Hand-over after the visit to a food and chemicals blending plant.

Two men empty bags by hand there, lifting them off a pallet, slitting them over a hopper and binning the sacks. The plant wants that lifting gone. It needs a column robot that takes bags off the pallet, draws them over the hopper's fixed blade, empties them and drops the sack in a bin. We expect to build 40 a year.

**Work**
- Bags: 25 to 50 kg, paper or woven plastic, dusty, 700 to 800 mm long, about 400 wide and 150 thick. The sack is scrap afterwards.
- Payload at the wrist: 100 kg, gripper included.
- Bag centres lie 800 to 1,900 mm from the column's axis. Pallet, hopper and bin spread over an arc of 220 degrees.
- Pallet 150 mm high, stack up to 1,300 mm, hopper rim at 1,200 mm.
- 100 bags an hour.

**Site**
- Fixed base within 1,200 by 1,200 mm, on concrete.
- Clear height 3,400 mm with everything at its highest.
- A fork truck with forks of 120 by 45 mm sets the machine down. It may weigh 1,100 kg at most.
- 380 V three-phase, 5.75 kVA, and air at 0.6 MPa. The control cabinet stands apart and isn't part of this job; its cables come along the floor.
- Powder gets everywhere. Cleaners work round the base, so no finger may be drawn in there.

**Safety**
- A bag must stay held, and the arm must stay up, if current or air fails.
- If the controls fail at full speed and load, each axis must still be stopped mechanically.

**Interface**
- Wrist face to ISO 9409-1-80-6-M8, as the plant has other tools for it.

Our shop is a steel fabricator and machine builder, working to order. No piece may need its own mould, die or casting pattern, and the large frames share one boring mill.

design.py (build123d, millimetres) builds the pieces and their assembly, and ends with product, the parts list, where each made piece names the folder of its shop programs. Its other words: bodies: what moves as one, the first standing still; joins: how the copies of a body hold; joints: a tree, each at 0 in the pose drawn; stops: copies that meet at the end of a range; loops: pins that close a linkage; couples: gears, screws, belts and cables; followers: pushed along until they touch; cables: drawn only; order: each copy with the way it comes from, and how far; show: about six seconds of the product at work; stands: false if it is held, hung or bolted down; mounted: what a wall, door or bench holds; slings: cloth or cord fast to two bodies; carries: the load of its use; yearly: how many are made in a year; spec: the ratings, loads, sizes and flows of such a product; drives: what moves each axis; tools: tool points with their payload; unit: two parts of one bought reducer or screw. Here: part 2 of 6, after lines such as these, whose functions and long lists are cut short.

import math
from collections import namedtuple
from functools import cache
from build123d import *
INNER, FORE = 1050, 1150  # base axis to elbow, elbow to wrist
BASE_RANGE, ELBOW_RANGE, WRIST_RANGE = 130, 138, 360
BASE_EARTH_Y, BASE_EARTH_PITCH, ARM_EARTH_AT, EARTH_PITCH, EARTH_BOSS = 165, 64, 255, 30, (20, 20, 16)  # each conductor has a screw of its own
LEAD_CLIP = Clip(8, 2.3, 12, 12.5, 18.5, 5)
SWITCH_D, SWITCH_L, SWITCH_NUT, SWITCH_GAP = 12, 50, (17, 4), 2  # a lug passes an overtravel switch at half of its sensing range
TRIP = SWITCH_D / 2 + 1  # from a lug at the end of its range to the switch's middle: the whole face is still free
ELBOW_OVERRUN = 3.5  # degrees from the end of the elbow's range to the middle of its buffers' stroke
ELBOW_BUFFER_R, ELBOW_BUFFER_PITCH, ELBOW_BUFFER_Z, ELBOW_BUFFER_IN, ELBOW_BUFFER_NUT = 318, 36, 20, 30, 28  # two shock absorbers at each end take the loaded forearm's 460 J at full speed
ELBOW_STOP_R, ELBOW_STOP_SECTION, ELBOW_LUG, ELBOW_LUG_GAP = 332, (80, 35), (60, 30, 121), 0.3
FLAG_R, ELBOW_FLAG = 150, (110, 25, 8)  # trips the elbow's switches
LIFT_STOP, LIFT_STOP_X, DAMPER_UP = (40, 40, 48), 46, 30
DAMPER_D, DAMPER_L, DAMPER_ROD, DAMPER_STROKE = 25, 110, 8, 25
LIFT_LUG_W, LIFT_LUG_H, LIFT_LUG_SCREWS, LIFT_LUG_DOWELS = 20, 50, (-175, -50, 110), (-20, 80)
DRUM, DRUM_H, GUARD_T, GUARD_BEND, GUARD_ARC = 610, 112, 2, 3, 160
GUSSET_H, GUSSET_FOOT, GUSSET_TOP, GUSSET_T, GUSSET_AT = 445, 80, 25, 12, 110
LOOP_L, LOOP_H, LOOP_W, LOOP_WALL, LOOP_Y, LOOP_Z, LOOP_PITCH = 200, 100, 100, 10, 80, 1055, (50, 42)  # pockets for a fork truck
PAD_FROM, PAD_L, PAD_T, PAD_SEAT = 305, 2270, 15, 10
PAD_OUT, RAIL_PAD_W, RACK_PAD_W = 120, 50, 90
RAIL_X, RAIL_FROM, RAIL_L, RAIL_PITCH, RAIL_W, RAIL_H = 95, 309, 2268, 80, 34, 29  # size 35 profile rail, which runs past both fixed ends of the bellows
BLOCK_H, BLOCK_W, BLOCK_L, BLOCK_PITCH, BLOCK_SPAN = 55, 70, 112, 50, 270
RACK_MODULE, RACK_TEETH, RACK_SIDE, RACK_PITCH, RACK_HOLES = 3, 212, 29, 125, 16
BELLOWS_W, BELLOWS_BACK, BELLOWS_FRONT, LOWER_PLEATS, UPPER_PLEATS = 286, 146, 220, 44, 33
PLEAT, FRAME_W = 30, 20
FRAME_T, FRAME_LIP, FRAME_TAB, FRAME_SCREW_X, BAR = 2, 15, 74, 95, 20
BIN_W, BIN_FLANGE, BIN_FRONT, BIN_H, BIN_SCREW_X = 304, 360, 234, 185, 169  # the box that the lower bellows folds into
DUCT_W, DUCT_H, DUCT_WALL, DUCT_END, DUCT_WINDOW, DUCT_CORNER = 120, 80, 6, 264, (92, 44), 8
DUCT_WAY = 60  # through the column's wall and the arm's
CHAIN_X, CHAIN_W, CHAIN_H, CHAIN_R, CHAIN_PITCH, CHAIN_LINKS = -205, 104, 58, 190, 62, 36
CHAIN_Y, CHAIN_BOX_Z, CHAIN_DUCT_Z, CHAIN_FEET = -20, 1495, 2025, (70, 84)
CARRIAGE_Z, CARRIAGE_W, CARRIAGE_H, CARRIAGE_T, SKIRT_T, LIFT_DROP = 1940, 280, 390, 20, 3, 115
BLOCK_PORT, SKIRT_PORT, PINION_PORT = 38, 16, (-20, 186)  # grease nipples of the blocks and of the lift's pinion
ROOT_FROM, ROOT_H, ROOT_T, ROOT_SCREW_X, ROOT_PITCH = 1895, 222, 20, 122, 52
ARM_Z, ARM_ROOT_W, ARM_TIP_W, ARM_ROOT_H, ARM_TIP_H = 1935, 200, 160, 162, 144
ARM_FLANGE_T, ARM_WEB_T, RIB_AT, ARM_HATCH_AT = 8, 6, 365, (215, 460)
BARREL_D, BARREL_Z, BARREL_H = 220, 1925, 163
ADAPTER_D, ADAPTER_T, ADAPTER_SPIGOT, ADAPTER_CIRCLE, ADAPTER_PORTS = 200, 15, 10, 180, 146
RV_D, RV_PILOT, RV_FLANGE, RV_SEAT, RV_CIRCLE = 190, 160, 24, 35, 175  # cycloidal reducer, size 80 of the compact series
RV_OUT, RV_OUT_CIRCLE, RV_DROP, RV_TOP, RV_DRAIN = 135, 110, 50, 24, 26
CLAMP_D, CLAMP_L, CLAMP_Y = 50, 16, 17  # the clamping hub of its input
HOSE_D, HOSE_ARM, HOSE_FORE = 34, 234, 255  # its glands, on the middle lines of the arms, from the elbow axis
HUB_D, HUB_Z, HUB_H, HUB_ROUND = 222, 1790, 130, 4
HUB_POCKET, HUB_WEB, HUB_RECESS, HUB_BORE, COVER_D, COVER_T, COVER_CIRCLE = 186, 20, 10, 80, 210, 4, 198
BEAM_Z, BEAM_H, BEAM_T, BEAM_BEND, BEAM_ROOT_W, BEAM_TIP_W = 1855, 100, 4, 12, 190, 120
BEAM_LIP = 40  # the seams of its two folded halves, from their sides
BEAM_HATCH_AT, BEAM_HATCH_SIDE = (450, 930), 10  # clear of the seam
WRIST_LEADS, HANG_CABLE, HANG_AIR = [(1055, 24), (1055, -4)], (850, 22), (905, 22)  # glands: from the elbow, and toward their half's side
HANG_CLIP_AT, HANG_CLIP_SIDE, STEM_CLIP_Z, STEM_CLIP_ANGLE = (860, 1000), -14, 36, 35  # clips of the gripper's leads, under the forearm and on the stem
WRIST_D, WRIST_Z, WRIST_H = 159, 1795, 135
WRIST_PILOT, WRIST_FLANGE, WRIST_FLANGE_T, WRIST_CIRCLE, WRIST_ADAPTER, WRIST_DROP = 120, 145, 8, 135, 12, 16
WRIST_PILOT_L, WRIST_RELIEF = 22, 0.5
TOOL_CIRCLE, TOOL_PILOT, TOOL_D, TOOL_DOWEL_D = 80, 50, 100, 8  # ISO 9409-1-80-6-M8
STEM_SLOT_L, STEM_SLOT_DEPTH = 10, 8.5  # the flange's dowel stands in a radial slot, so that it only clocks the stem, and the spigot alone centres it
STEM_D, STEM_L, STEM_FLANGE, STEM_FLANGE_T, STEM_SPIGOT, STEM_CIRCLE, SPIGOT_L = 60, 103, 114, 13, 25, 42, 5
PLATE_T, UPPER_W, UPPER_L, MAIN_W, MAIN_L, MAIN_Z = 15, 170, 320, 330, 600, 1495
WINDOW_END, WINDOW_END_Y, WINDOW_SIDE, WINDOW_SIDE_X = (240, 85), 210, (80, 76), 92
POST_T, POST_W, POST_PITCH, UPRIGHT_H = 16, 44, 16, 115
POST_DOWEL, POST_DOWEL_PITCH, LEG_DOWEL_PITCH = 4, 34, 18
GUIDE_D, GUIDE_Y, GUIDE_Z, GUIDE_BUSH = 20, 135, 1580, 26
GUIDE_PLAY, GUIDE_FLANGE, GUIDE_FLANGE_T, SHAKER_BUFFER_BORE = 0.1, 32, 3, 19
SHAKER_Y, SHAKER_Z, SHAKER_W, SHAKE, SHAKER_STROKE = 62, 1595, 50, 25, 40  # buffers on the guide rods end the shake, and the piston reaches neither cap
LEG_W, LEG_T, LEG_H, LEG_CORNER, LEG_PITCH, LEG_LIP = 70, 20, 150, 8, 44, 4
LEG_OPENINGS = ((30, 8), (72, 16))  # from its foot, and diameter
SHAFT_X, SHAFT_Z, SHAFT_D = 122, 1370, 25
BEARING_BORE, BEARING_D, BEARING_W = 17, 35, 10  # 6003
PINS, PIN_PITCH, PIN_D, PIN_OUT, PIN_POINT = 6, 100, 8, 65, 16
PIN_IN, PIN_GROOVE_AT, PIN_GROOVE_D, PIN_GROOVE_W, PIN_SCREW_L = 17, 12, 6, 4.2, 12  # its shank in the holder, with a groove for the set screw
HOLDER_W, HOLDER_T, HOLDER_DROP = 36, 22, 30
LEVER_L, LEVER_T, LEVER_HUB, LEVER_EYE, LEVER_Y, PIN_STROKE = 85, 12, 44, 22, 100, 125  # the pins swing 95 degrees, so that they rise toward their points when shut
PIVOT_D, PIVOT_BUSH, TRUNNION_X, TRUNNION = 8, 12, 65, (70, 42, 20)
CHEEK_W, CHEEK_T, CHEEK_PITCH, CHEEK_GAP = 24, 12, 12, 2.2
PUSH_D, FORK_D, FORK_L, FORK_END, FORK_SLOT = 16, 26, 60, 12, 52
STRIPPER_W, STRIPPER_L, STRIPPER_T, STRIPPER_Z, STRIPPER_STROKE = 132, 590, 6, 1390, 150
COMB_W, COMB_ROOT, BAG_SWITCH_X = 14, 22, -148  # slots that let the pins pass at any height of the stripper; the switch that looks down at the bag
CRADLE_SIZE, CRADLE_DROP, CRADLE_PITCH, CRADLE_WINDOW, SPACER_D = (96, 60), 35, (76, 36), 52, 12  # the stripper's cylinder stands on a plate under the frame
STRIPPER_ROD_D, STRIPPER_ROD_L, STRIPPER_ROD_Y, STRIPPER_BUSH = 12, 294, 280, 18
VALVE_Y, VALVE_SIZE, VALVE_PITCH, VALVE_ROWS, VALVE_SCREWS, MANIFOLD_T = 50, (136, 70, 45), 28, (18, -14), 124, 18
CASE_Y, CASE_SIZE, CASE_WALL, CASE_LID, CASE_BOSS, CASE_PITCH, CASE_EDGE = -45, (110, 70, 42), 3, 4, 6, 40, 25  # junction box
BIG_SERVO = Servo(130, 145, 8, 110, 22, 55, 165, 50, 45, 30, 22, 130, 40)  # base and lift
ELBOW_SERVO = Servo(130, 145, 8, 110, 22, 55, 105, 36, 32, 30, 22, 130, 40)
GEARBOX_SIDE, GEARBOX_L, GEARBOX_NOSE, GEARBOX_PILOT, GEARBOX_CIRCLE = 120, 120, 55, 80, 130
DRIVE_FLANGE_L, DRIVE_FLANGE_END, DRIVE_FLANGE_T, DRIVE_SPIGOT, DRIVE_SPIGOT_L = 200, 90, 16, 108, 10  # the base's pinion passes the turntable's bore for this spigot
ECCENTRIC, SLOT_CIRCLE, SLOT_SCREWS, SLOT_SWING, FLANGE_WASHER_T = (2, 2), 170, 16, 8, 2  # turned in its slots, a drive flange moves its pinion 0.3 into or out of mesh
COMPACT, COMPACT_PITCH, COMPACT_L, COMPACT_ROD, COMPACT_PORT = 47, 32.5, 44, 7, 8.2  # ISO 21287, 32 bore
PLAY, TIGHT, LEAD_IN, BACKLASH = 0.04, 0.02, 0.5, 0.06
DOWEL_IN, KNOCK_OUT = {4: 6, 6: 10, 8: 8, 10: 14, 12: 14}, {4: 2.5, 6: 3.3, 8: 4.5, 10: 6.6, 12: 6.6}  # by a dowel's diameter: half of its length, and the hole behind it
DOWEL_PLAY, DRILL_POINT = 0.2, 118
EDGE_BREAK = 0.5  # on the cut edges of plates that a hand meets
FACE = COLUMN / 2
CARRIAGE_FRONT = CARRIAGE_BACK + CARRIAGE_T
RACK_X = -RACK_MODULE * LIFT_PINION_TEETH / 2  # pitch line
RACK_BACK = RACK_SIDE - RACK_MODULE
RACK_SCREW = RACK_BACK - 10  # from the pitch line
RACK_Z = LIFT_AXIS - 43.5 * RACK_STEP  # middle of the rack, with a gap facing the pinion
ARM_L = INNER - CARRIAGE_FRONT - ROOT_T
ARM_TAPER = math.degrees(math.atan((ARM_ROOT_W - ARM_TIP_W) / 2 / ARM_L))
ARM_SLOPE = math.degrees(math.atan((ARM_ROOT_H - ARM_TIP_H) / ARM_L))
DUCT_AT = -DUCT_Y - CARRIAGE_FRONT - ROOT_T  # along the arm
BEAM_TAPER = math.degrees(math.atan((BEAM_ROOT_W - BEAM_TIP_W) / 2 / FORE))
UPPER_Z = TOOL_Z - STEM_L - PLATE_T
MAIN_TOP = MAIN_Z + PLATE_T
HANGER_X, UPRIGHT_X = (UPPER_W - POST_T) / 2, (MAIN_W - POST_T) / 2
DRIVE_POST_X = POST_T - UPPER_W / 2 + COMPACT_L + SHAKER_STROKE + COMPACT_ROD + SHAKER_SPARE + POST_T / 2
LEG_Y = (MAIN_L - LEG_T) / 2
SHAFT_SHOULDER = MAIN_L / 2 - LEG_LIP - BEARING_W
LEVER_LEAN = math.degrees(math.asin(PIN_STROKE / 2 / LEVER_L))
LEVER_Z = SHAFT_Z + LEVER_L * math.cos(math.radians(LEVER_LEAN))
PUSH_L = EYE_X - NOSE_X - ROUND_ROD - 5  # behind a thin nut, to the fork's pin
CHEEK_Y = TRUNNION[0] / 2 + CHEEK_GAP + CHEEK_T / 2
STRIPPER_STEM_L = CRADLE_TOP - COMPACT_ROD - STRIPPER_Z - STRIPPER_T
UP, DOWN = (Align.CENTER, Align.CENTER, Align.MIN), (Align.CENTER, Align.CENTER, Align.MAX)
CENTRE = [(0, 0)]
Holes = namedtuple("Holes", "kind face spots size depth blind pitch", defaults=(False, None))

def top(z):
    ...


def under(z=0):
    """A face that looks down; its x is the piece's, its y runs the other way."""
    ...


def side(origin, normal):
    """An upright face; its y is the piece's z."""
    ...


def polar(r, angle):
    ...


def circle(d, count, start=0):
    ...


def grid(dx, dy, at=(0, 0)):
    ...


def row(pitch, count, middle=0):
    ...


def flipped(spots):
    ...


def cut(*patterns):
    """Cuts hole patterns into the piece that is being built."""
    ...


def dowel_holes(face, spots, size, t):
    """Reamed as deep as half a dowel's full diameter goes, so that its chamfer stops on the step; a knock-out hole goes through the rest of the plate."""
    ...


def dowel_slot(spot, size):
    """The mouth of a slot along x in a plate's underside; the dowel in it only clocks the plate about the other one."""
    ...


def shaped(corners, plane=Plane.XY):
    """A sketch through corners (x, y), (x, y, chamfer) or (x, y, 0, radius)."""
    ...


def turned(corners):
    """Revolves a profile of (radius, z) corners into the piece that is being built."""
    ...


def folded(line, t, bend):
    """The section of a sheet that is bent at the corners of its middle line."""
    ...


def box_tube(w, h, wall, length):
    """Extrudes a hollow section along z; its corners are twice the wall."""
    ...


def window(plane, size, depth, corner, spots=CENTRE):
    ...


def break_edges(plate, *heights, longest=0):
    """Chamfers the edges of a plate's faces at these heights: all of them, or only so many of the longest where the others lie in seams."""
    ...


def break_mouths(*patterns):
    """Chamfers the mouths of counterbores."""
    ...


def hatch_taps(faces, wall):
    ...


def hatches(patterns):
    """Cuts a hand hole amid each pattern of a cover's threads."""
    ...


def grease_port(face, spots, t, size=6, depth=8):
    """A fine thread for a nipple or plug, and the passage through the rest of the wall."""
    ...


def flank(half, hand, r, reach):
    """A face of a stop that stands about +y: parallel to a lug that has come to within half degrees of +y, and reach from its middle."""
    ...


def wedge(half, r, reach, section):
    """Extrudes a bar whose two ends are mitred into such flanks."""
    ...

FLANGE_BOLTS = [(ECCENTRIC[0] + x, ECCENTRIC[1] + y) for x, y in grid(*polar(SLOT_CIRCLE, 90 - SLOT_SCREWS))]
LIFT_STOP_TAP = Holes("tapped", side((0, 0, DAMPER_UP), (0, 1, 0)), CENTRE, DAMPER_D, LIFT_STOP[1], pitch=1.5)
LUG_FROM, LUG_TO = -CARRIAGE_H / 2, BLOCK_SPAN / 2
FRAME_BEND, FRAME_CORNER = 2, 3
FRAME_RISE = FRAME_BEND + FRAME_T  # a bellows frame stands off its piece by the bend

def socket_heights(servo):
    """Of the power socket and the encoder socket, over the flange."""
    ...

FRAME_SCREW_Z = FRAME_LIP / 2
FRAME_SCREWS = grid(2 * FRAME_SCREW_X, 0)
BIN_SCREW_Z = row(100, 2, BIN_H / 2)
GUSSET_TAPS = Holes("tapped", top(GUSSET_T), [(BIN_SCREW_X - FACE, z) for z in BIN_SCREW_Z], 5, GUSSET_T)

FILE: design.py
def make_gusset():
    with BuildPart() as gusset:
        extrude(shaped([(0, 0, 8), (GUSSET_FOOT, 0), (GUSSET_TOP, GUSSET_H), (0, GUSSET_H)]), GUSSET_T)
        break_edges(gusset, 0, GUSSET_T, longest=1)
    return gusset.part


def make_front_gusset():
    with BuildPart() as gusset:
        add(make_gusset())
        cut(GUSSET_TAPS)
    return gusset.part


LOOP_HOLES = Holes("clear", side((-LOOP_L / 2, 0, LOOP_W / 2), (-1, 0, 0)), grid(*LOOP_PITCH[::-1]), 8, LOOP_WALL)


def make_fork_loop():
    with BuildPart() as loop:
        box_tube(LOOP_L, LOOP_H, LOOP_WALL, LOOP_W)
        cut(LOOP_HOLES)
    return loop.part


PAD_MID, RAIL_MID = PAD_FROM + PAD_L / 2, RAIL_FROM + RAIL_L / 2
RAIL_STATIONS = row(RAIL_PITCH, math.ceil(RAIL_L / RAIL_PITCH))
RACK_STATIONS = row(RACK_PITCH, RACK_HOLES)
PAD_SHOULDER = PAD_OUT - RAIL_X - RAIL_W / 2
RACK_SHOULDER = PAD_OUT + RACK_X - RACK_BACK
RAIL_PAD_TAPS = Holes("tapped", top(PAD_SEAT), [(RAIL_MID - PAD_MID + x, PAD_OUT - RAIL_X) for x in RAIL_STATIONS], 8, PAD_SEAT)
RACK_PAD_RAIL_TAPS = RAIL_PAD_TAPS._replace(spots=[(-x, y) for x, y in RAIL_PAD_TAPS.spots])
RACK_PAD_TAPS = Holes("tapped", top(PAD_SEAT), [(PAD_MID - RACK_Z + x, PAD_OUT + RACK_X - RACK_SCREW) for x in RACK_STATIONS], 8, PAD_SEAT)
RAIL_PAD_SEATS = [(PAD_SHOULDER, RAIL_PAD_W)]  # across the pad, from its outer edge
RACK_PAD_SEATS = [(PAD_SHOULDER, RAIL_PAD_W), (RACK_SHOULDER, RACK_PAD_W)]


def pad(width, spans):
    """A bar along x with seats milled down beside its shoulders."""
    Box(PAD_L, width, PAD_T, align=(Align.CENTER, Align.MIN, Align.MIN))
    for near, far in spans:
        with Locations((0, near, PAD_SEAT)):
            Box(PAD_L, far - near, PAD_T, align=(Align.CENTER, Align.MIN, Align.MIN), mode=Mode.SUBTRACT)


def make_rail_pad():
    with BuildPart() as bar:
        pad(RAIL_PAD_W, RAIL_PAD_SEATS)
        cut(RAIL_PAD_TAPS)
    return bar.part


def make_rack_pad():
    with BuildPart() as bar:
        pad(RACK_PAD_W, RACK_PAD_SEATS)
        cut(RACK_PAD_RAIL_TAPS, RACK_PAD_TAPS)
    return bar.part


def make_lift_stop():
    with BuildPart() as stop:
        Box(*LIFT_STOP, align=(Align.CENTER, Align.MAX, Align.MIN))
        cut(LIFT_STOP_TAP)
    return stop.part


BAR_TAPS = Holes("tapped", side((0, -BAR / 2, BAR - FRAME_SCREW_Z), (0, -1, 0)), FRAME_SCREWS, 5, BAR)


def make_bellows_bar():
    with BuildPart() as bar:
        Box(CARRIAGE_W, BAR, BAR, align=UP)
        cut(BAR_TAPS)
    return bar.part


FRAME_TAB_X = BELLOWS_W / 2 - FRAME_TAB
FRAME_INNER = (BELLOWS_W / 2 - FRAME_W, BELLOWS_FRONT - FRAME_W)
FRAME_EDGE = CARRIAGE_FRONT - FRAME_BEND - 2  # between the tabs, behind the bend
FRAME_HOLES = Holes("clear", side((0, -CARRIAGE_FRONT - FRAME_T, -FRAME_SCREW_Z), (0, -1, 0)), FRAME_SCREWS, 5, FRAME_T)
FRAME_LINE = [(-FRAME_EDGE, FRAME_RISE - FRAME_T / 2), (-CARRIAGE_FRONT - FRAME_T / 2, FRAME_RISE - FRAME_T / 2), (-CARRIAGE_FRONT - FRAME_T / 2, -FRAME_LIP)]


def make_bellows_frame():
    (x, y), out = FRAME_INNER, BELLOWS_W / 2
    with BuildPart() as frame:
        extrude(shaped([(-out, -FRAME_EDGE), (out, -FRAME_EDGE), (out, -BELLOWS_BACK), (x, -BELLOWS_BACK), (x, -y, 0, FRAME_CORNER), (-x, -y, 0, FRAME_CORNER), (-x, -BELLOWS_BACK), (-out, -BELLOWS_BACK)], top(FRAME_BEND)), FRAME_T)
        for start in (-out, FRAME_TAB_X):
            extrude(Plane.YZ.offset(start) * folded(FRAME_LINE, FRAME_T, FRAME_BEND), FRAME_TAB)
        cut(FRAME_HOLES)
    return frame.part


BIN_BACK = GUSSET_AT + GUSSET_T / 2 + GUARD_T / 2
BIN_MID, BIN_FACE = (BIN_W - GUARD_T) / 2, BIN_FRONT - GUARD_T / 2
BIN_LINE = [(-BIN_FLANGE / 2, -BIN_BACK), (-BIN_MID, -BIN_BACK), (-BIN_MID, -BIN_FACE), (BIN_MID, -BIN_FACE), (BIN_MID, -BIN_BACK), (BIN_FLANGE / 2, -BIN_BACK)]
BIN_HOLES = Holes("clear", side((0, -BIN_BACK - GUARD_T / 2, 0), (0, -1, 0)), [(x, z) for x in (-BIN_SCREW_X, BIN_SCREW_X) for z in BIN_SCREW_Z], 5, GUARD_T)
BIN_CORNER = 10


def make_bellows_box():
    with BuildPart() as box:
        extrude(folded(BIN_LINE, GUARD_T, GUARD_BEND), BIN_H)
        fillet([e for e in box.edges().filter_by(Axis.Y) if abs(e.center().X) > BIN_FLANGE / 2 - 1], BIN_CORNER)
        cut(BIN_HOLES)
    return box.part


DUCT_TOP = Plane((0, DUCT_H / 2, DUCT_END + CHAIN_X), (0, 0, 1), (0, 1, 0))  # a duct runs along z from its outer end
DUCT_TAPS = Holes("tapped", DUCT_TOP, grid(*CHAIN_FEET), 6, DUCT_WALL)
CHAIN_BOX_L = DUCT_END - FACE
CHAIN_DUCT_L = DUCT_END - ARM_ROOT_W / 2 + DUCT_AT * math.tan(math.radians(ARM_TAPER))


def make_chain_box():
    with BuildPart() as box:
        box_tube(DUCT_W, DUCT_H, DUCT_WALL, CHAIN_BOX_L)
        window(DUCT_TOP, DUCT_WINDOW, DUCT_WALL, DUCT_CORNER)
        cut(DUCT_TAPS)
    return box.part


def make_chain_duct():
    with BuildPart() as duct:
        box_tube(DUCT_W, DUCT_H, DUCT_WALL, CHAIN_DUCT_L + 10)
        split(bisect_by=Plane((0, 0, CHAIN_DUCT_L), z_dir=(math.tan(math.radians(ARM_TAPER)), 0, 1)), keep=Keep.BOTTOM)  # follows the arm's taper
        window(DUCT_TOP, DUCT_WINDOW, DUCT_WALL, DUCT_CORNER)
        cut(DUCT_TAPS)
    return duct.part


# ================================================================ carriage and inner arm
BLOCKS = grid(2 * RAIL_X, BLOCK_SPAN)
ROOT_ROWS = row(ROOT_PITCH, 4, BLOCK_SPAN / 2 - 1.5 * ROOT_PITCH)
ROOT_DOWELS = grid(2 * ROOT_SCREW_X, 0, (0, ROOT_ROWS[2]))  # in the row behind the chain duct, where no driver would reach a screw
ROOT_SCREWS = [(x, z) for x in (-ROOT_SCREW_X, ROOT_SCREW_X) for z in ROOT_ROWS if (x, z) not in ROOT_DOWELS]
LUG_X = RAIL_X - (BLOCK_W + LIFT_LUG_W) / 2
SKIRT_STATIONS = row(120, 4)
CARRIAGE_BLOCK_HOLES = Holes("sunk", top(CARRIAGE_T), [p for at in BLOCKS for p in grid(BLOCK_PITCH, BLOCK_PITCH, at)], 8, CARRIAGE_T)
CARRIAGE_ROOT_TAPS = Holes("tapped", top(CARRIAGE_T), ROOT_SCREWS, 12, CARRIAGE_T)
CARRIAGE_DOWELS, CARRIAGE_KNOCK_OUTS = dowel_holes(top(CARRIAGE_T), ROOT_DOWELS, 10, CARRIAGE_T)
CARRIAGE_PILOT = Holes("reamed", top(CARRIAGE_T), [(ECCENTRIC[1], -LIFT_DROP - ECCENTRIC[0])], DRIVE_SPIGOT, CARRIAGE_T)
CARRIAGE_FRAME_TAPS = Holes("tapped", top(CARRIAGE_T), grid(2 * FRAME_SCREW_X, CARRIAGE_H - 2 * FRAME_SCREW_Z), 5, 12, True)
CARRIAGE_FLANGE_TAPS = Holes("tapped", top(CARRIAGE_T), [(y, -LIFT_DROP - x) for x, y in FLANGE_BOLTS], 10, CARRIAGE_T)
CARRIAGE_LUG_TAPS = Holes("tapped", under(), flipped([(LUG_X, z) for z in LIFT_LUG_SCREWS]), 8, CARRIAGE_T)
CARRIAGE_LUG_DOWELS, CARRIAGE_LUG_KNOCK_OUTS = dowel_holes(under(), flipped([(LUG_X, z) for z in LIFT_LUG_DOWELS]), 10, CARRIAGE_T)
CARRIAGE_PORT, CARRIAGE_PASSAGE = grease_port(top(CARRIAGE_T), [PINION_PORT], CARRIAGE_T)
CARRIAGE_EDGE_TAPS = [Holes("tapped", side((hand * CARRIAGE_W / 2, 0, CARRIAGE_T / 2), (hand, 0, 0)), [(z, 0) for z in SKIRT_STATIONS], 5, 10, True) for hand in (1, -1)]


def make_carriage():
    with BuildPart() as plate:
        Box(CARRIAGE_W, CARRIAGE_H, CARRIAGE_T, align=UP)
        break_edges(plate, CARRIAGE_T)
        cut(CARRIAGE_BLOCK_HOLES, CARRIAGE_ROOT_TAPS, CARRIAGE_DOWELS, CARRIAGE_KNOCK_OUTS, CARRIAGE_PILOT, CARRIAGE_FRAME_TAPS)
        cut(CARRIAGE_FLANGE_TAPS, CARRIAGE_LUG_TAPS, CARRIAGE_LUG_DOWELS, CARRIAGE_LUG_KNOCK_OUTS, CARRIAGE_PORT, CARRIAGE_PASSAGE, *CARRIAGE_EDGE_TAPS)
    return plate.part


LUG_HOLES = Holes("sunk", top(LIFT_LUG_H), [(0, z) for z in LIFT_LUG_SCREWS], 8, LIFT_LUG_H)
LUG_DOWELS, _ = dowel_holes(under(), flipped([(0, z) for z in LIFT_LUG_DOWELS]), 10, LIFT_LUG_H)


def make_lift_lug():  # its ends meet the switches and dampers, and its side lies against the right blocks, which locates the carriage
    with BuildPart() as lug:
        with Locations((0, LUG_FROM)):
            Box(LIFT_LUG_W, LUG_TO - LUG_FROM, LIFT_LUG_H, align=(Align.CENTER, Align.MIN, Align.MIN))
        cut(LUG_HOLES, LUG_DOWELS)
    return lug.part


SKIRT_W = CARRIAGE_FRONT - BELLOWS_BACK
SKIRT_HOLES = Holes("clear", top(SKIRT_T), [((SKIRT_W - CARRIAGE_T) / 2, z) for z in SKIRT_STATIONS], 5, SKIRT_T)
SKIRT_PORTS = Holes("plain", top(SKIRT_T), grid(0, BLOCK_SPAN, (FACE + PAD_SEAT + BLOCK_PORT - BELLOWS_BACK - SKIRT_W / 2, 0)), SKIRT_PORT, SKIRT_T)


def make_carriage_skirt():
    with BuildPart() as skirt:
        with BuildSketch():
            RectangleRounded(SKIRT_W, CARRIAGE_H, 2)
        extrude(amount=SKIRT_T)
        cut(SKIRT_PORTS)
        break_edges(skirt, 0, SKIRT_T)
        cut(SKIRT_HOLES)
    return skirt.part


ROOT_HOLES = Holes("clear", top(ROOT_T), ROOT_SCREWS, 12, ROOT_T)
ROOT_DOWEL_HOLE, ROOT_KNOCK_OUT = dowel_holes(under(), flipped(ROOT_DOWELS[1:]), 10, ROOT_T)
ROOT_SLOT, ROOT_SLOT_DEPTH = dowel_slot(ROOT_DOWELS[0], ROOT_DOWEL_HOLE.size), DOWEL_IN[ROOT_DOWEL_HOLE.size] + DOWEL_PLAY


def make_arm_root():
    with BuildPart() as root:
        with BuildSketch():
            with Locations((0, ROOT_FROM + ROOT_H / 2 - CARRIAGE_Z)):
                RectangleRounded(CARRIAGE_W, ROOT_H, 6)
        extrude(amount=ROOT_T)
        break_edges(root, ROOT_T)
        extrude(ROOT_SLOT, ROOT_SLOT_DEPTH, mode=Mode.SUBTRACT)
        chamfer(root.edges(Select.LAST).group_by(Axis.Z)[0], LEAD_IN)
        cut(ROOT_HOLES, ROOT_DOWEL_HOLE, ROOT_KNOCK_OUT)
    return root.part


def arm_flange(length, clear):
    """The arm's top or bottom along x, from the root to the barrel."""
    with BuildSketch() as outline:
        add(shaped([(0, -ARM_ROOT_W / 2), (length, -ARM_TIP_W / 2), (length, ARM_TIP_W / 2), (0, ARM_ROOT_W / 2)]))
        with Locations((length, 0)):
            Circle(BARREL_D / 2 + clear, mode=Mode.SUBTRACT)
    extrude(outline.sketch, ARM_FLANGE_T)


ARM_TOP_L = ARM_L / math.cos(math.radians(ARM_SLOPE))
ARM_HOSE_TAP = Holes("tapped", top(ARM_FLANGE_T), [(ARM_TOP_L - HOSE_ARM, 0)], 32, ARM_FLANGE_T, pitch=1.5)
ARM_TOP_TAPS = [Holes("tapped", top(ARM_FLANGE_T), [(ARM_TOP_L - ELBOW_SERVO.out, hand * ELBOW_SERVO.offset)], d, ARM_FLANGE_T, pitch=1.5) for hand, d in ((-1, 20), (1, 16))]
ARM_HATCH_TAPS = hatch_taps([Plane((x, 0, ARM_FLANGE_T)) for x in ARM_HATCH_AT], ARM_FLANGE_T)
ELBOW_SWITCHES = [flank(180 - ELBOW_RANGE, hand, FLAG_R, ELBOW_FLAG[0] / 2 + TRIP).origin for hand in (-1, 1)]
ARM_SWITCH_TAPS = Holes("tapped", under(), flipped([(ARM_L - p.Y, p.X) for p in ELBOW_SWITCHES]), SWITCH_D, ARM_FLANGE_T, pitch=1)
ARM_EARTH_TAPS = Holes("tapped", top(ARM_FLANGE_T), grid(0, EARTH_PITCH, (ARM_EARTH_AT, 0)), 6, ARM_FLANGE_T)


def make_arm_bottom():
    with BuildPart() as plate:
        arm_flange(ARM_L, 0)
        break_edges(plate, 0, longest=2)
        cut(ARM_SWITCH_TAPS, ARM_EARTH_TAPS)
    return plate.part


def make_arm_top():
    with BuildPart() as plate:
        arm_flange(ARM_TOP_L, 0.3)
        break_edges(plate, ARM_FLANGE_T, longest=2)
        cut(ARM_HOSE_TAP, *ARM_TOP_TAPS)
        hatches(ARM_HATCH_TAPS)
    return plate.part


BARREL_AT = (Rot(0, 0, ARM_TAPER) * Pos(ARM_L, -ARM_ROOT_W / 2)).position  # the elbow's axis, seen from a web's outside
WEB_L, WEB_H = BARREL_AT.X - math.sqrt((BARREL_D / 2) ** 2 - (BARREL_AT.Y + ARM_WEB_T) ** 2), ARM_ROOT_H - 2 * ARM_FLANGE_T
WEB_WINDOW = Holes("plain", top(ARM_WEB_T), [(DUCT_AT, CHAIN_DUCT_Z - ARM_Z - ARM_FLANGE_T)], DUCT_WAY, ARM_WEB_T)
WEB_GLAND_Z = 98  # level with the lift's leads
WEB_TAPS = [Holes("tapped", under(), [(GEARBOX_L - ROOT_T + z, -WEB_GLAND_Z)], d, ARM_WEB_T, pitch=1.5) for z, d in zip(socket_heights(BIG_SERVO), (20, 16))]


def arm_web():
    extrude(shaped([(0.2, 0), (WEB_L, 0), (WEB_L, WEB_H - WEB_L * math.tan(math.radians(ARM_SLOPE))), (0.2, WEB_H)]), ARM_WEB_T)


def make_arm_left():
    with BuildPart() as web:
        arm_web()
        cut(WEB_WINDOW)
    return web.part


def make_arm_right():
    with BuildPart() as web:
        arm_web()
        cut(*WEB_TAPS)
    return web.part


RIB_W, RIB_H, RIB_WINDOW = 169, 137, (110, 80)


def make_arm_rib():
    with BuildPart() as rib:
        extrude(shaped([(x * RIB_W / 2, y * RIB_H / 2, 8) for x, y in ((-1, -1), (1, -1), (1, 1), (-1, 1))]), ARM_WEB_T)
        window(top(ARM_WEB_T), RIB_WINDOW, ARM_WEB_T, 20)
    return rib.part


ELBOW_HALF, ELBOW_STOP_REACH = 180 - ELBOW_RANGE - ELBOW_OVERRUN, ELBOW_LUG[1] / 2 + DAMPER_STROKE / 2 + DAMPER_L - ELBOW_BUFFER_IN
ELBOW_STOP_TAPS = [Holes("tapped", flank(ELBOW_HALF, hand, ELBOW_STOP_R, ELBOW_STOP_REACH), grid(ELBOW_BUFFER_PITCH, 0, (hand * (ELBOW_BUFFER_R - ELBOW_STOP_R), ELBOW_BUFFER_Z)), DAMPER_D, ELBOW_BUFFER_IN + 2.5, True, 1.5)
                   for hand in (1, -1)]


def make_elbow_stop():
    with BuildPart() as stop:
        wedge(ELBOW_HALF, ELBOW_STOP_R, ELBOW_STOP_REACH, ELBOW_STOP_SECTION)
        cut(*ELBOW_STOP_TAPS)
    return stop.part


def make_elbow_lug():  # stands on the forearm's floor and passes through its roof, so that both take the blow in their own plane
    with BuildPart() as lug:
        Box(*ELBOW_LUG, align=UP)
    return lug.part


def make_elbow_flag():
    with BuildPart() as flag:
        Box(*ELBOW_FLAG, align=UP)
    return flag.part


FLAT, FLAT_L = 2.5, 26
CLAMP_Z = BARREL_H - ELBOW_SERVO.reach + FLAT_L - CLAMP_L / 2

BARREL_BORE, BARREL_LOW, BARREL_HIGH = RV_PILOT - 0.8, RV_SEAT + RV_TOP + 2, BARREL_H - ADAPTER_T - ADAPTER_SPIGOT - 2  # as turned, between its two pilots
BARREL_OUTSIDE = [(BARREL_D / 2, 0, 1), (BARREL_D / 2, BARREL_H, 2)]
BARREL_INSIDE = [(RV_D / 2 + 1, 0, 1), (RV_D / 2 + 1, RV_SEAT), (RV_PILOT / 2, RV_SEAT, 1), (RV_PILOT / 2, BARREL_LOW), (BARREL_BORE / 2, BARREL_LOW), (BARREL_BORE / 2, BARREL_HIGH), (RV_PILOT / 2, BARREL_HIGH),
                 (RV_PILOT / 2, BARREL_H - ADAPTER_T, 1), (ADAPTER_D / 2 + 0.5, BARREL_H - ADAPTER_T), (ADAPTER_D / 2 + 0.5, BARREL_H, LEAD_IN)]
BARREL_PORT, BARREL_PASSAGE = grease_port(side((BARREL_D / 2, CLAMP_Y, CLAMP_Z), (1, 0, 0)), CENTRE, 36, 10, 14)  # takes the key for the clamping hub, and shows the level of the grease
RV_BOLTS, ADAPTER_BOLTS = circle(RV_CIRCLE, 16), circle(ADAPTER_CIRCLE, 8, 22.5)
BARREL_RV_TAPS = Holes("tapped", under(RV_SEAT), RV_BOLTS, 8, 19, True)
BARREL_ADAPTER_TAPS = Holes("tapped", top(BARREL_H - ADAPTER_T), ADAPTER_BOLTS, 6, 15, True)


def make_elbow_barrel():
    with BuildPart() as barrel:
        turned(BARREL_OUTSIDE + BARREL_INSIDE[::-1])
        cut(BARREL_RV_TAPS, BARREL_ADAPTER_TAPS, BARREL_PORT, BARREL_PASSAGE)
    return barrel.part


CORD, GROOVE_D, GROOVE_W, GROOVE_AT = 3, 155, 4, 5  # O-ring 155 x 3
SEAL_D, SEAL_W, PILOT_L = 35, 7, 5  # shaft seal 22 x 35 x 7
ADAPTER_OUTSIDE = [((RV_PILOT - PLAY) / 2, -ADAPTER_SPIGOT, 1), ((RV_PILOT - PLAY) / 2, 0), (ADAPTER_D / 2, 0, LEAD_IN), (ADAPTER_D / 2, ADAPTER_T, LEAD_IN)]
ADAPTER_INSIDE = [(SEAL_D / 2, -ADAPTER_SPIGOT, LEAD_IN), (SEAL_D / 2, SEAL_W - ADAPTER_SPIGOT), (14, SEAL_W - ADAPTER_SPIGOT), (14, ADAPTER_T - PILOT_L - 1),
                  (ELBOW_SERVO.pilot / 2, ADAPTER_T - PILOT_L - 1), (ELBOW_SERVO.pilot / 2, ADAPTER_T, LEAD_IN)]
ADAPTER_HOLES = Holes("sunk", top(ADAPTER_T), ADAPTER_BOLTS, 6, ADAPTER_T)
ADAPTER_TAPS = Holes("tapped", top(ADAPTER_T), circle(ELBOW_SERVO.circle, 4, 45), 8, 14.5, True)
ADAPTER_PORT_TAPS, ADAPTER_PASSAGES = grease_port(top(ADAPTER_T), grid(ADAPTER_PORTS, 0), ADAPTER_T + ADAPTER_SPIGOT)  # vent and nipple


def ring_groove(z):
    revolve(shaped([(GROOVE_D / 2, z - GROOVE_W / 2), (RV_PILOT / 2 + 1, z - GROOVE_W / 2), (RV_PILOT / 2 + 1, z + GROOVE_W / 2), (GROOVE_D / 2, z + GROOVE_W / 2)], Plane.XZ), Axis.Z, mode=Mode.SUBTRACT)


def make_motor_adapter():
    with BuildPart() as adapter:
        turned(ADAPTER_OUTSIDE + ADAPTER_INSIDE[::-1])
        ring_groove(-GROOVE_AT)
        cut(ADAPTER_HOLES, ADAPTER_TAPS, ADAPTER_PORT_TAPS, ADAPTER_PASSAGES)
        break_mouths(ADAPTER_HOLES)
    return adapter.part


# ================================================================ forearm and wrist
HUB_FLOOR = HUB_H - HUB_RECESS
HUB_OUTSIDE = [(HUB_D / 2, 0, 0, HUB_ROUND), (HUB_D / 2, HUB_H, 0, HUB_ROUND)]
HUB_INSIDE = [(COVER_D / 2 + 0.5, 0, EDGE_BREAK), (COVER_D / 2 + 0.5, COVER_T), (HUB_POCKET / 2, COVER_T, LEAD_IN), (HUB_POCKET / 2, HUB_FLOOR - HUB_WEB, 0, 5), (HUB_BORE / 2, HUB_FLOOR - HUB_WEB, LEAD_IN),
              (HUB_BORE / 2, HUB_FLOOR, LEAD_IN), (RV_OUT / 2, HUB_FLOOR), (RV_OUT / 2, HUB_FLOOR + 4, LEAD_IN), (RV_PILOT / 2 + 3, HUB_FLOOR + 4), (RV_PILOT / 2 + 3, HUB_H, LEAD_IN)]
RV_OUT_BOLTS, COVER_BOLTS = circle(RV_OUT_CIRCLE, 12), circle(COVER_CIRCLE, 6, 30)
HUB_HOLES = Holes("clear", under(HUB_FLOOR - HUB_WEB), RV_OUT_BOLTS, 10, HUB_WEB)
HUB_COVER_TAPS = Holes("tapped", under(COVER_T), COVER_BOLTS, 4, 10, True)
COVER_HOLES = Holes("cone", top(COVER_T), COVER_BOLTS, 4, COVER_T)


def make_elbow_hub():
    with BuildPart() as hub:
        turned(HUB_OUTSIDE + HUB_INSIDE[::-1])
        cut(HUB_HOLES, HUB_COVER_TAPS)
    return hub.part


def make_hub_cover():
    with BuildPart() as cover:
        Cylinder(COVER_D / 2, COVER_T, align=UP)
        cut(COVER_HOLES)
    return cover.part


# A channel's web lies along x with its outside on y = 0, and its wide flange on top; the other half is turned over.
BEAM_MIDDLE = Rot(0, 0, -BEAM_TAPER) * Pos(0, BEAM_ROOT_W / 2)  # the forearm's own frame, seen from a channel
BEAM_CORNER = BEAM_BEND + BEAM_T


def beam_spot(x, across):
    """A place on the flange, so far from the elbow and so far to this channel's side."""
    p = (BEAM_MIDDLE * Pos(x, -across)).position
    return p.X, p.Y


def beam_ends(y):
    """Where a line along the channel meets the elbow hub and the wrist hub."""
    (x0, y0), (x1, y1) = beam_spot(0, 0), beam_spot(FORE, 0)
    return x0 + math.sqrt((HUB_D / 2) ** 2 - (y - y0) ** 2), x1 - math.sqrt((WRIST_D / 2) ** 2 - (y - y1) ** 2)


def beam_flange(wide):
    """The wide flange, which reaches the other half's lip, or the lip."""
    other = BEAM_MIDDLE * Rot(180, 0, 0) * BEAM_MIDDLE.inverse() if wide else Location()
    seam = [(other * Pos(x, BEAM_LIP)).position for x in (FORE, 0)]
    with BuildSketch() as outline:
        add(shaped([(0, BEAM_CORNER), (FORE, BEAM_CORNER), *[(p.X, p.Y) for p in seam]]))
        for x, d in ((0, HUB_D), (FORE, WRIST_D)):
            with Locations(beam_spot(x, 0)):
                Circle(d / 2, mode=Mode.SUBTRACT)
    return outline.sketch


def channel():
    """Web, two bends, flange and lip; the ends are cut square to the sheet and leave a vee for the weld."""
    (w0, w1), (f0, f1), flat = beam_ends(BEAM_T), beam_ends(BEAM_CORNER), BEAM_H / 2 - BEAM_CORNER
    with BuildPart() as half:
        with BuildSketch(Plane.YZ.offset(w0)):
            with Locations((BEAM_CORNER, flat)):
                Circle(BEAM_CORNER)
                Circle(BEAM_BEND, mode=Mode.SUBTRACT)
                Rectangle(BEAM_CORNER, BEAM_CORNER, align=(Align.MAX, Align.MIN), mode=Mode.INTERSECT)
        extrude(amount=w1 - w0)
        for web_end, flange_end, way in ((w0, f0, -1), (w1, f1, 1)):
            fan = []
            for angle in range(-15, 106, 15):
                end = web_end + (flange_end - web_end) * angle / 90
                corners = [(x, BEAM_CORNER - polar(r, angle)[0], flat + polar(r, angle)[1]) for x, r in ((end, BEAM_BEND - 2), (end + way * 40, BEAM_BEND - 2), (end + way * 40, BEAM_CORNER + 2), (end, BEAM_CORNER + 2))]
                fan.append(Face(Wire.make_polygon(corners)))
            loft(fan, mode=Mode.SUBTRACT)
        with Locations((w0, 0, 0)):
            Box(w1 - w0, BEAM_T, flat, align=Align.MIN)
        mirror(about=Plane.XY)
        for wide, z in ((True, BEAM_H / 2 - BEAM_T), (False, -BEAM_H / 2)):
            extrude(top(z) * beam_flange(wide), BEAM_T, dir=(0, 0, 1))
    return half.part


def beam_taps(d, *spots):
    return Holes("tapped", top(BEAM_H / 2), [beam_spot(*at) for at in spots], d, BEAM_T, pitch=1.5)


NEAR_TAPS = [beam_taps(32, (HOSE_FORE, 0)), beam_taps(16, *WRIST_LEADS)]
FAR_TAPS = [beam_taps(16, HANG_CABLE, HANG_AIR)]
NEAR_HATCH_TAPS = hatch_taps([Plane(BEAM_MIDDLE * Pos(x, -BEAM_HATCH_SIDE, BEAM_H / 2)) for x in BEAM_HATCH_AT], BEAM_T)
FAR_CLIP_TAPS = Holes("tapped", top(BEAM_H / 2), [beam_spot(x, HANG_CLIP_SIDE + LEAD_CLIP.leg) for x in HANG_CLIP_AT], LEAD_CLIP.screw, BEAM_T)
LUG_FACE, LUG_WINDOW, LUG_CORNER = Plane(BEAM_MIDDLE * Pos(ELBOW_BUFFER_R, 0, BEAM_H / 2)), [size + 2 * ELBOW_LUG_GAP for size in ELBOW_LUG[:2]], 1


def make_near_channel():
    with BuildPart() as beam:
        add(channel())
        cut(*NEAR_TAPS)
        hatches(NEAR_HATCH_TAPS)
        window(LUG_FACE, LUG_WINDOW, BEAM_T, LUG_CORNER)
    return beam.part


def make_far_channel():
    with BuildPart() as beam:
        add(channel())
        cut(*FAR_TAPS, FAR_CLIP_TAPS)
    return beam.part


BOSS_EARTH_TAP = Holes("tapped", top(EARTH_BOSS[2]), CENTRE, 6, 10, True)


def make_earth_boss():
    with BuildPart() as boss:
        Box(*EARTH_BOSS, align=UP)
        cut(BOSS_EARTH_TAP)
    return boss.part


WRIST_OUTSIDE = [(WRIST_D / 2, 0, 0, HUB_ROUND), (WRIST_D / 2, WRIST_H, 0, HUB_ROUND)]
WRIST_INSIDE = [(WRIST_FLANGE / 2 + 0.5, 0, LEAD_IN), (WRIST_FLANGE / 2 + 0.5, WRIST_FLANGE_T), (WRIST_PILOT / 2, WRIST_FLANGE_T, 1), (WRIST_PILOT / 2, WRIST_FLANGE_T + WRIST_PILOT_L),
                (WRIST_PILOT / 2 + WRIST_RELIEF, WRIST_FLANGE_T + WRIST_PILOT_L + WRIST_RELIEF), (WRIST_PILOT / 2 + WRIST_RELIEF, WRIST_H, LEAD_IN)]
WRIST_BOLTS = circle(WRIST_CIRCLE, 8, 22.5)
WRIST_TAPS = Holes("tapped", under(WRIST_FLANGE_T), WRIST_BOLTS, 5, 14, True)


def make_wrist_hub():
    with BuildPart() as hub:
        turned(WRIST_OUTSIDE + WRIST_INSIDE[::-1])
        cut(WRIST_TAPS)
    return hub.part


STEM_PROFILE = [(0, -SPIGOT_L), ((STEM_SPIGOT - PLAY) / 2, -SPIGOT_L, LEAD_IN), ((STEM_SPIGOT - PLAY) / 2, 0), (STEM_D / 2, 0, LEAD_IN), (STEM_D / 2, STEM_L - STEM_FLANGE_T, 0, 2),
                (STEM_FLANGE / 2, STEM_L - STEM_FLANGE_T, 1), (STEM_FLANGE / 2, STEM_L, 1), ((TOOL_PILOT - PLAY) / 2, STEM_L), ((TOOL_PILOT - PLAY) / 2, STEM_L + SPIGOT_L, LEAD_IN), (0, STEM_L + SPIGOT_L)]
TOOL_BOLTS, TOOL_DOWEL = circle(TOOL_CIRCLE, 6, 30), [(TOOL_CIRCLE / 2, 0)]
STEM_BOLTS, STEM_DOWEL = circle(STEM_CIRCLE, 4, 45), [(STEM_CIRCLE / 2, 0)]
STEM_HOLES = Holes("clear", under(STEM_L - STEM_FLANGE_T), TOOL_BOLTS, 8, STEM_FLANGE_T)
STEM_SLOT_START = Holes("plain", top(STEM_L), TOOL_DOWEL, KNOCK_OUT[TOOL_DOWEL_D], STEM_FLANGE_T)  # starts the slot, and shows the dowel as the stem is offered up
STEM_TAPS = Holes("tapped", under(), STEM_BOLTS, 8, 17, True)
STEM_PLATE_DOWEL, _ = dowel_holes(under(), STEM_DOWEL, 6, STEM_L)
STEM_CLIP_TAPS = [Holes("tapped", side((*polar(STEM_D / 2, angle), STEM_CLIP_Z), polar(1, angle)), CENTRE, LEAD_CLIP.screw, 10, True) for angle in row(2 * STEM_CLIP_ANGLE, 2, 180)]


def make_stem():
    with BuildPart() as stem:
        turned(STEM_PROFILE)
        with BuildSketch(top(STEM_L)):
            with Locations(*TOOL_DOWEL):
                SlotOverall(STEM_SLOT_L, TOOL_DOWEL_D + PLAY)
        extrude(amount=-STEM_SLOT_DEPTH, mode=Mode.SUBTRACT)
        chamfer(stem.edges(Select.LAST).group_by(Axis.Z)[-1], LEAD_IN)
        cut(STEM_HOLES, STEM_SLOT_START, STEM_TAPS, STEM_PLATE_DOWEL, *STEM_CLIP_TAPS)
    return stem.part


# ================================================================ gripper
HANGERS, UPRIGHTS = grid(2 * HANGER_X, 2 * GUIDE_Y), grid(2 * UPRIGHT_X, 2 * GUIDE_Y)
LEGS = grid(2 * SHAFT_X, 2 * LEG_Y)
CHEEKS = [(hand * -TRUNNION_X, hand * LEVER_Y + y) for hand in (1, -1) for y in (-CHEEK_Y, CHEEK_Y)]
COMPACT_BOLTS = grid(COMPACT_PITCH, COMPACT_PITCH)
UPPER_POSTS, MAIN_POSTS = HANGERS + [(-HANGER_X, SHAKER_Y)], UPRIGHTS + [(DRIVE_POST_X, SHAKER_Y)]
UPPER_POST_HOLES = Holes("sunk", top(PLATE_T), [p for at in UPPER_POSTS for p in grid(0, POST_PITCH, at)], 6, PLATE_T)
UPPER_POST_DOWELS, UPPER_POST_KNOCK_OUTS = dowel_holes(under(), flipped([p for at in UPPER_POSTS for p in grid(0, POST_DOWEL_PITCH, at)]), POST_DOWEL, PLATE_T)
UPPER_PILOT = Holes("reamed", top(PLATE_T), CENTRE, STEM_SPIGOT, PLATE_T)
UPPER_DOWEL, UPPER_KNOCK_OUT = dowel_holes(top(PLATE_T), STEM_DOWEL, 6, PLATE_T)
UPPER_STEM_HOLES = Holes("sunk", under(), STEM_BOLTS, 8, PLATE_T)
UPPER_EDGE_TAPS = [Holes("tapped", side((hand * UPPER_W / 2, y, PLATE_T / 2), (hand, 0, 0)), grid(pitch, 0), 5, 13, True) for hand, y, pitch in ((1, VALVE_Y, VALVE_SCREWS), (-1, CASE_Y, CASE_PITCH))]


def make_upper_plate():
    with BuildPart() as plate:
        with BuildSketch():
            RectangleRounded(UPPER_W, UPPER_L, 3)
        extrude(amount=PLATE_T)
        break_edges(plate, 0, PLATE_T)
        cut(UPPER_POST_HOLES, UPPER_POST_DOWELS, UPPER_POST_KNOCK_OUTS, UPPER_PILOT, UPPER_DOWEL, UPPER_KNOCK_OUT, UPPER_STEM_HOLES, *UPPER_EDGE_TAPS)
        break_mouths(UPPER_POST_HOLES, UPPER_STEM_HOLES)
    return plate.part


MAIN_LEG_HOLES = Holes("sunk", top(PLATE_T), [p for at in LEGS for p in grid(LEG_PITCH, 0, at)], 8, PLATE_T)
MAIN_CHEEK_HOLES = Holes("sunk", top(PLATE_T), [p for at in CHEEKS for p in grid(CHEEK_PITCH, 0, at)], 5, PLATE_T)
MAIN_BUSH_SEATS = Holes("reamed", top(PLATE_T), grid(0, 2 * STRIPPER_ROD_Y), STRIPPER_BUSH, PLATE_T)
MAIN_CRADLE_HOLES = Holes("sunk", top(PLATE_T), grid(*CRADLE_PITCH), 6, PLATE_T)
MAIN_POST_HOLES = Holes("sunk", under(), flipped([p for at in MAIN_POSTS for p in grid(0, POST_PITCH, at)]), 6, PLATE_T)
MAIN_POST_DOWELS, MAIN_POST_KNOCK_OUTS = dowel_holes(top(PLATE_T), [p for at in MAIN_POSTS for p in grid(0, POST_DOWEL_PITCH, at)], POST_DOWEL, PLATE_T)
MAIN_LEG_DOWELS, MAIN_LEG_KNOCK_OUTS = dowel_holes(under(), [p for at in LEGS for p in grid(LEG_DOWEL_PITCH, 0, at)], POST_DOWEL, PLATE_T)
MAIN_SWITCH_TAP = Holes("tapped", under(), [(BAG_SWITCH_X, 0)], 18, PLATE_T, pitch=1)


def make_main_plate():
    with BuildPart() as plate:
        with BuildSketch():
            RectangleRounded(MAIN_W, MAIN_L, 3)
        extrude(amount=PLATE_T)
        window(top(PLATE_T), WINDOW_END, PLATE_T, 15, grid(0, 2 * WINDOW_END_Y))
        window(top(PLATE_T), WINDOW_SIDE, PLATE_T, 15, grid(2 * WINDOW_SIDE_X, 0))
        window(top(PLATE_T), (CRADLE_WINDOW, CRADLE_WINDOW), PLATE_T, 6)
        break_edges(plate, 0, PLATE_T)
        cut(MAIN_LEG_HOLES, MAIN_CHEEK_HOLES, MAIN_BUSH_SEATS, MAIN_CRADLE_HOLES, MAIN_POST_HOLES, MAIN_SWITCH_TAP)
        cut(MAIN_POST_DOWELS, MAIN_POST_KNOCK_OUTS, MAIN_LEG_DOWELS, MAIN_LEG_KNOCK_OUTS)
        break_mouths(MAIN_LEG_HOLES, MAIN_CHEEK_HOLES, MAIN_CRADLE_HOLES, MAIN_POST_HOLES)
    return plate.part


CRADLE_HOLES = Holes("sunk", top(PLATE_T), COMPACT_BOLTS, 6, PLATE_T)
CRADLE_ROD_HOLE = Holes("plain", top(PLATE_T), CENTRE, 20, PLATE_T)
CRADLE_TAPS = Holes("tapped", top(PLATE_T), grid(*CRADLE_PITCH), 6, PLATE_T)


def make_cradle():
    with BuildPart() as plate:
        with BuildSketch():
            RectangleRounded(*CRADLE_SIZE, 5)
        extrude(amount=PLATE_T)
        cut(CRADLE_HOLES, CRADLE_ROD_HOLE, CRADLE_TAPS)
    return plate.part


# A post lies flat: its foot on y = 0, its length along y, its thickness along z.
def post(width, length, thickness, corner):
    extrude(shaped([(-width / 2, 0), (width / 2, 0), (width / 2, length, 0, corner), (-width / 2, length, 0, corner)]), thickness)


def foot_taps(thickness, pitch, size):
    return Holes("tapped", side((0, 0, thickness / 2), (0, -1, 0)), grid(pitch, 0), size, 2.5 * size, True)


POST_TAPS, LEG_TAPS, CHEEK_TAPS = foot_taps(POST_T, POST_PITCH, 6), foot_taps(LEG_T, LEG_PITCH, 8), foot_taps(CHEEK_T, CHEEK_PITCH, 5)
(POST_DOWELS, _), (LEG_DOWELS, _) = (dowel_holes(taps.face, grid(pitch, 0), POST_DOWEL, 0) for taps, pitch in ((POST_TAPS, POST_DOWEL_PITCH), (LEG_TAPS, LEG_DOWEL_PITCH)))
HANGER_SEAT = Holes("reamed", top(POST_T), [(0, UPPER_Z - GUIDE_Z)], GUIDE_BUSH, POST_T)
UPRIGHT_SEAT = Holes("reamed", top(POST_T), [(0, GUIDE_Z - MAIN_TOP)], GUIDE_D, POST_T)
BRACKET_HOLES = Holes("sunk", top(POST_T), grid(COMPACT_PITCH, COMPACT_PITCH, (0, UPPER_Z - SHAKER_Z)), 6, POST_T)
DRIVE_POST_HOLE = Holes("clear", top(POST_T), [(0, SHAKER_Z - MAIN_TOP)], 8, POST_T)
LEG_AXIS = [(0, MAIN_Z - SHAFT_Z)]
LEG_SEAT = Holes("reamed", top(LEG_T), LEG_AXIS, BEARING_D - TIGHT, LEG_T - LEG_LIP, True)
LEG_EYE = Holes("plain", top(LEG_T), LEG_AXIS, BEARING_D - 5, LEG_T)
LEG_HOLES = [Holes("plain", top(LEG_T), [(0, y)], d, LEG_T) for y, d in LEG_OPENINGS]
CHEEK_SEAT = Holes("reamed", top(CHEEK_T), [(0, MAIN_Z - LEVER_Z)], PIVOT_BUSH, CHEEK_T)


def make_hanger():
    with BuildPart() as hanger:
        post(POST_W, UPPER_Z - GUIDE_Z + POST_W / 2, POST_T, 5)
        cut(HANGER_SEAT, POST_TAPS, POST_DOWELS)
    return hanger.part


def make_upright():
    with BuildPart() as upright:
        post(POST_W, UPRIGHT_H, POST_T, 5)
        cut(UPRIGHT_SEAT, POST_TAPS, POST_DOWELS)
    return upright.part


def make_shaker_bracket():
    with BuildPart() as bracket:
        post(SHAKER_W, UPPER_Z - SHAKER_Z + SHAKER_W / 2, POST_T, 5)
        cut(BRACKET_HOLES, POST_TAPS, POST_DOWELS)
    return bracket.part


def make_drive_post():
    with BuildPart() as drive:
        post(POST_W, SHAKER_Z - MAIN_TOP + POST_W / 2, POST_T, 5)
        cut(DRIVE_POST_HOLE, POST_TAPS, POST_DOWELS)
    return drive.part


def make_leg():
    with BuildPart() as leg:
        post(LEG_W, LEG_H, LEG_T, LEG_CORNER)
        cut(LEG_SEAT, LEG_EYE, *LEG_HOLES, LEG_TAPS, LEG_DOWELS)
    return leg.part


def make_cheek():
    with BuildPart() as cheek:
        post(CHEEK_W, MAIN_Z - LEVER_Z + CHEEK_W / 2, CHEEK_T, 5)
        cut(CHEEK_SEAT, CHEEK_TAPS)
    return cheek.part


def rod_profile(d, length):
    return [(0, 0), (d / 2, 0, LEAD_IN), (d / 2, length, LEAD_IN), (0, length)]


GUIDE_L = MAIN_W - 0.4  # its end washers bear on the uprights
GUIDE_TAPS = [Holes("tapped", face, CENTRE, 8, 18, True) for face in (under(), top(GUIDE_L))]
STRIPPER_ROD_TAP = Holes("tapped", under(), CENTRE, 6, 14, True)


def make_guide_rod():
    with BuildPart() as rod:
        turned(rod_profile(GUIDE_D - GUIDE_PLAY, GUIDE_L))
        cut(*GUIDE_TAPS)
    return rod.part


def make_stripper_rod():
    with BuildPart() as rod:
        turned(rod_profile(STRIPPER_ROD_D - PLAY, STRIPPER_ROD_L))
        cut(STRIPPER_ROD_TAP)
    return rod.part


STUD_D, STUD_L, RELIEF, RELIEF_D = 8, 12, 2.5, 6.2
STRIPPER_STEM_PROFILE = [(0, 0), (PUSH_D / 2, 0, LEAD_IN), (PUSH_D / 2, STRIPPER_STEM_L, LEAD_IN), (RELIEF_D / 2, STRIPPER_STEM_L), (RELIEF_D / 2, STRIPPER_STEM_L + RELIEF),
                         (STUD_D / 2, STRIPPER_STEM_L + RELIEF), (STUD_D / 2, STRIPPER_STEM_L + STUD_L, 1), (0, STRIPPER_STEM_L + STUD_L)]


def make_stripper_stem():
    with BuildPart() as stem:
        turned(STRIPPER_STEM_PROFILE)
        cut(STRIPPER_ROD_TAP)
    return stem.part


PIN_STATIONS = row(PIN_PITCH, PINS)
STRIPPER_HOLES = Holes("cone", top(STRIPPER_T), CENTRE + grid(0, 2 * STRIPPER_ROD_Y), 6, STRIPPER_T)


def make_stripper_plate():
    with BuildPart() as plate:
        with BuildSketch():
            RectangleRounded(STRIPPER_W, STRIPPER_L, 15)
            with Locations(*[(x, y) for x in (-STRIPPER_W / 2, STRIPPER_W / 2) for y in PIN_STATIONS]):
                SlotOverall(STRIPPER_W - 2 * COMB_ROOT, COMB_W, mode=Mode.SUBTRACT)
        extrude(amount=STRIPPER_T)
        break_edges(plate, 0, STRIPPER_T)
        cut(STRIPPER_HOLES)
    return plate.part


# The pin shaft lies along z; its -y side is up while the pins hang down.
SHAFT_END, JOURNAL = MAIN_L / 2 - 2, BEARING_BORE + TIGHT / 2
SHAFT_HALF = [((SHAFT_D - PLAY) / 2, SHAFT_SHOULDER, 1), (JOURNAL / 2, SHAFT_SHOULDER), (JOURNAL / 2, SHAFT_END, LEAD_IN), (0, SHAFT_END)]
SHAFT_TAPS = Holes("tapped", side((0, -(SHAFT_D - PLAY) / 2, 0), (0, -1, 0)), [(0, z) for z in PIN_STATIONS], 6, 13, True)
SHAFT_CROSS = Holes("reamed", side((*polar(SHAFT_D / 2, -LEVER_LEAN), LEVER_Y), polar(1, -LEVER_LEAN)), CENTRE, PIVOT_D, SHAFT_D)


def make_pin_shaft():
    with BuildPart() as shaft:
        turned([(c[0], -c[1], *c[2:]) for c in SHAFT_HALF[::-1]] + SHAFT_HALF)
        cut(SHAFT_TAPS, SHAFT_CROSS)
    return shaft.part


HOLDER_BORE = Holes("reamed", top(HOLDER_T), CENTRE, SHAFT_D, HOLDER_T)
HOLDER_SCREW = Holes("clear", side((0, -HOLDER_W / 2, HOLDER_T / 2), (0, -1, 0)), CENTRE, 6, HOLDER_W / 2)
HOLDER_SOCKET = Holes("reamed", side((0, HOLDER_DROP, HOLDER_T / 2), (0, 1, 0)), CENTRE, PIN_D, HOLDER_DROP - SHAFT_D / 2 + 1)
HOLDER_TAP = Holes("tapped", side((HOLDER_W / 2, HOLDER_DROP - PIN_GROOVE_AT, HOLDER_T / 2), (1, 0, 0)), CENTRE, 4, (HOLDER_W - PIN_D) / 2 + 1)


def make_pin_holder():
    half = HOLDER_W / 2
    with BuildPart() as holder:
        extrude(shaped([(-half, -half, 8), (half, -half, 8), (half, HOLDER_DROP, 9), (-half, HOLDER_DROP, 9)]), HOLDER_T)
        cut(HOLDER_BORE, HOLDER_SCREW, HOLDER_SOCKET, HOLDER_TAP)
    return holder.part


def pin_profile(d):
    near, far = PIN_GROOVE_W / 2 - PIN_GROOVE_AT, -PIN_GROOVE_W / 2 - PIN_GROOVE_AT
    return [(0, -PIN_IN), (d / 2, -PIN_IN, LEAD_IN), (d / 2, far), (PIN_GROOVE_D / 2, far), (PIN_GROOVE_D / 2, near), (d / 2, near), (d / 2, PIN_OUT - PIN_POINT), (0.3, PIN_OUT), (0, PIN_OUT)]


def make_pin():  # hardened through, and plain where it leaves its holder
    with BuildPart() as pin:
        turned(pin_profile(PIN_D - PLAY))
    return pin.part


LEVER_BORE = Holes("reamed", top(LEVER_T), CENTRE, SHAFT_D, LEVER_T)
LEVER_SEAT = Holes("reamed", top(LEVER_T), [(0, -LEVER_L)], PIVOT_BUSH, LEVER_T)
LEVER_CROSS = Holes("reamed", side((LEVER_HUB / 2, 0, LEVER_T / 2), (1, 0, 0)), CENTRE, PIVOT_D, LEVER_HUB)


def make_lever():
    hub, eye = LEVER_HUB / 2, LEVER_EYE / 2
    lean = math.degrees(math.asin((hub - eye) / LEVER_L))
    (x0, y0), (x1, y1) = polar(hub, -lean), polar(eye, -lean)
    with BuildPart() as lever:
        with BuildSketch():
            with BuildLine():
                ThreePointArc((x0, y0), (0, hub), (-x0, y0))
                Line((-x0, y0), (-x1, y1 - LEVER_L))
                ThreePointArc((-x1, y1 - LEVER_L), (0, -LEVER_L - eye), (x1, y1 - LEVER_L))
                Line((x1, y1 - LEVER_L), (x0, y0))
            make_face()
        extrude(amount=LEVER_T, dir=(0, 0, 1))
        cut(LEVER_BORE, LEVER_SEAT, LEVER_CROSS)
    return lever.part


PUSH_END = PUSH_L + FORK_END
PUSH_PROFILE = [(0, 0), (PUSH_D / 2, 0, LEAD_IN), (PUSH_D / 2, PUSH_END - FORK_L - 5), (FORK_D / 2, PUSH_END - FORK_L), (FORK_D / 2, PUSH_END, 1), (0, PUSH_END)]
PUSH_TAP = Holes("tapped", under(), CENTRE, 10, 20, True, 1.25)
FORK_GAP = LEVER_T + 0.6
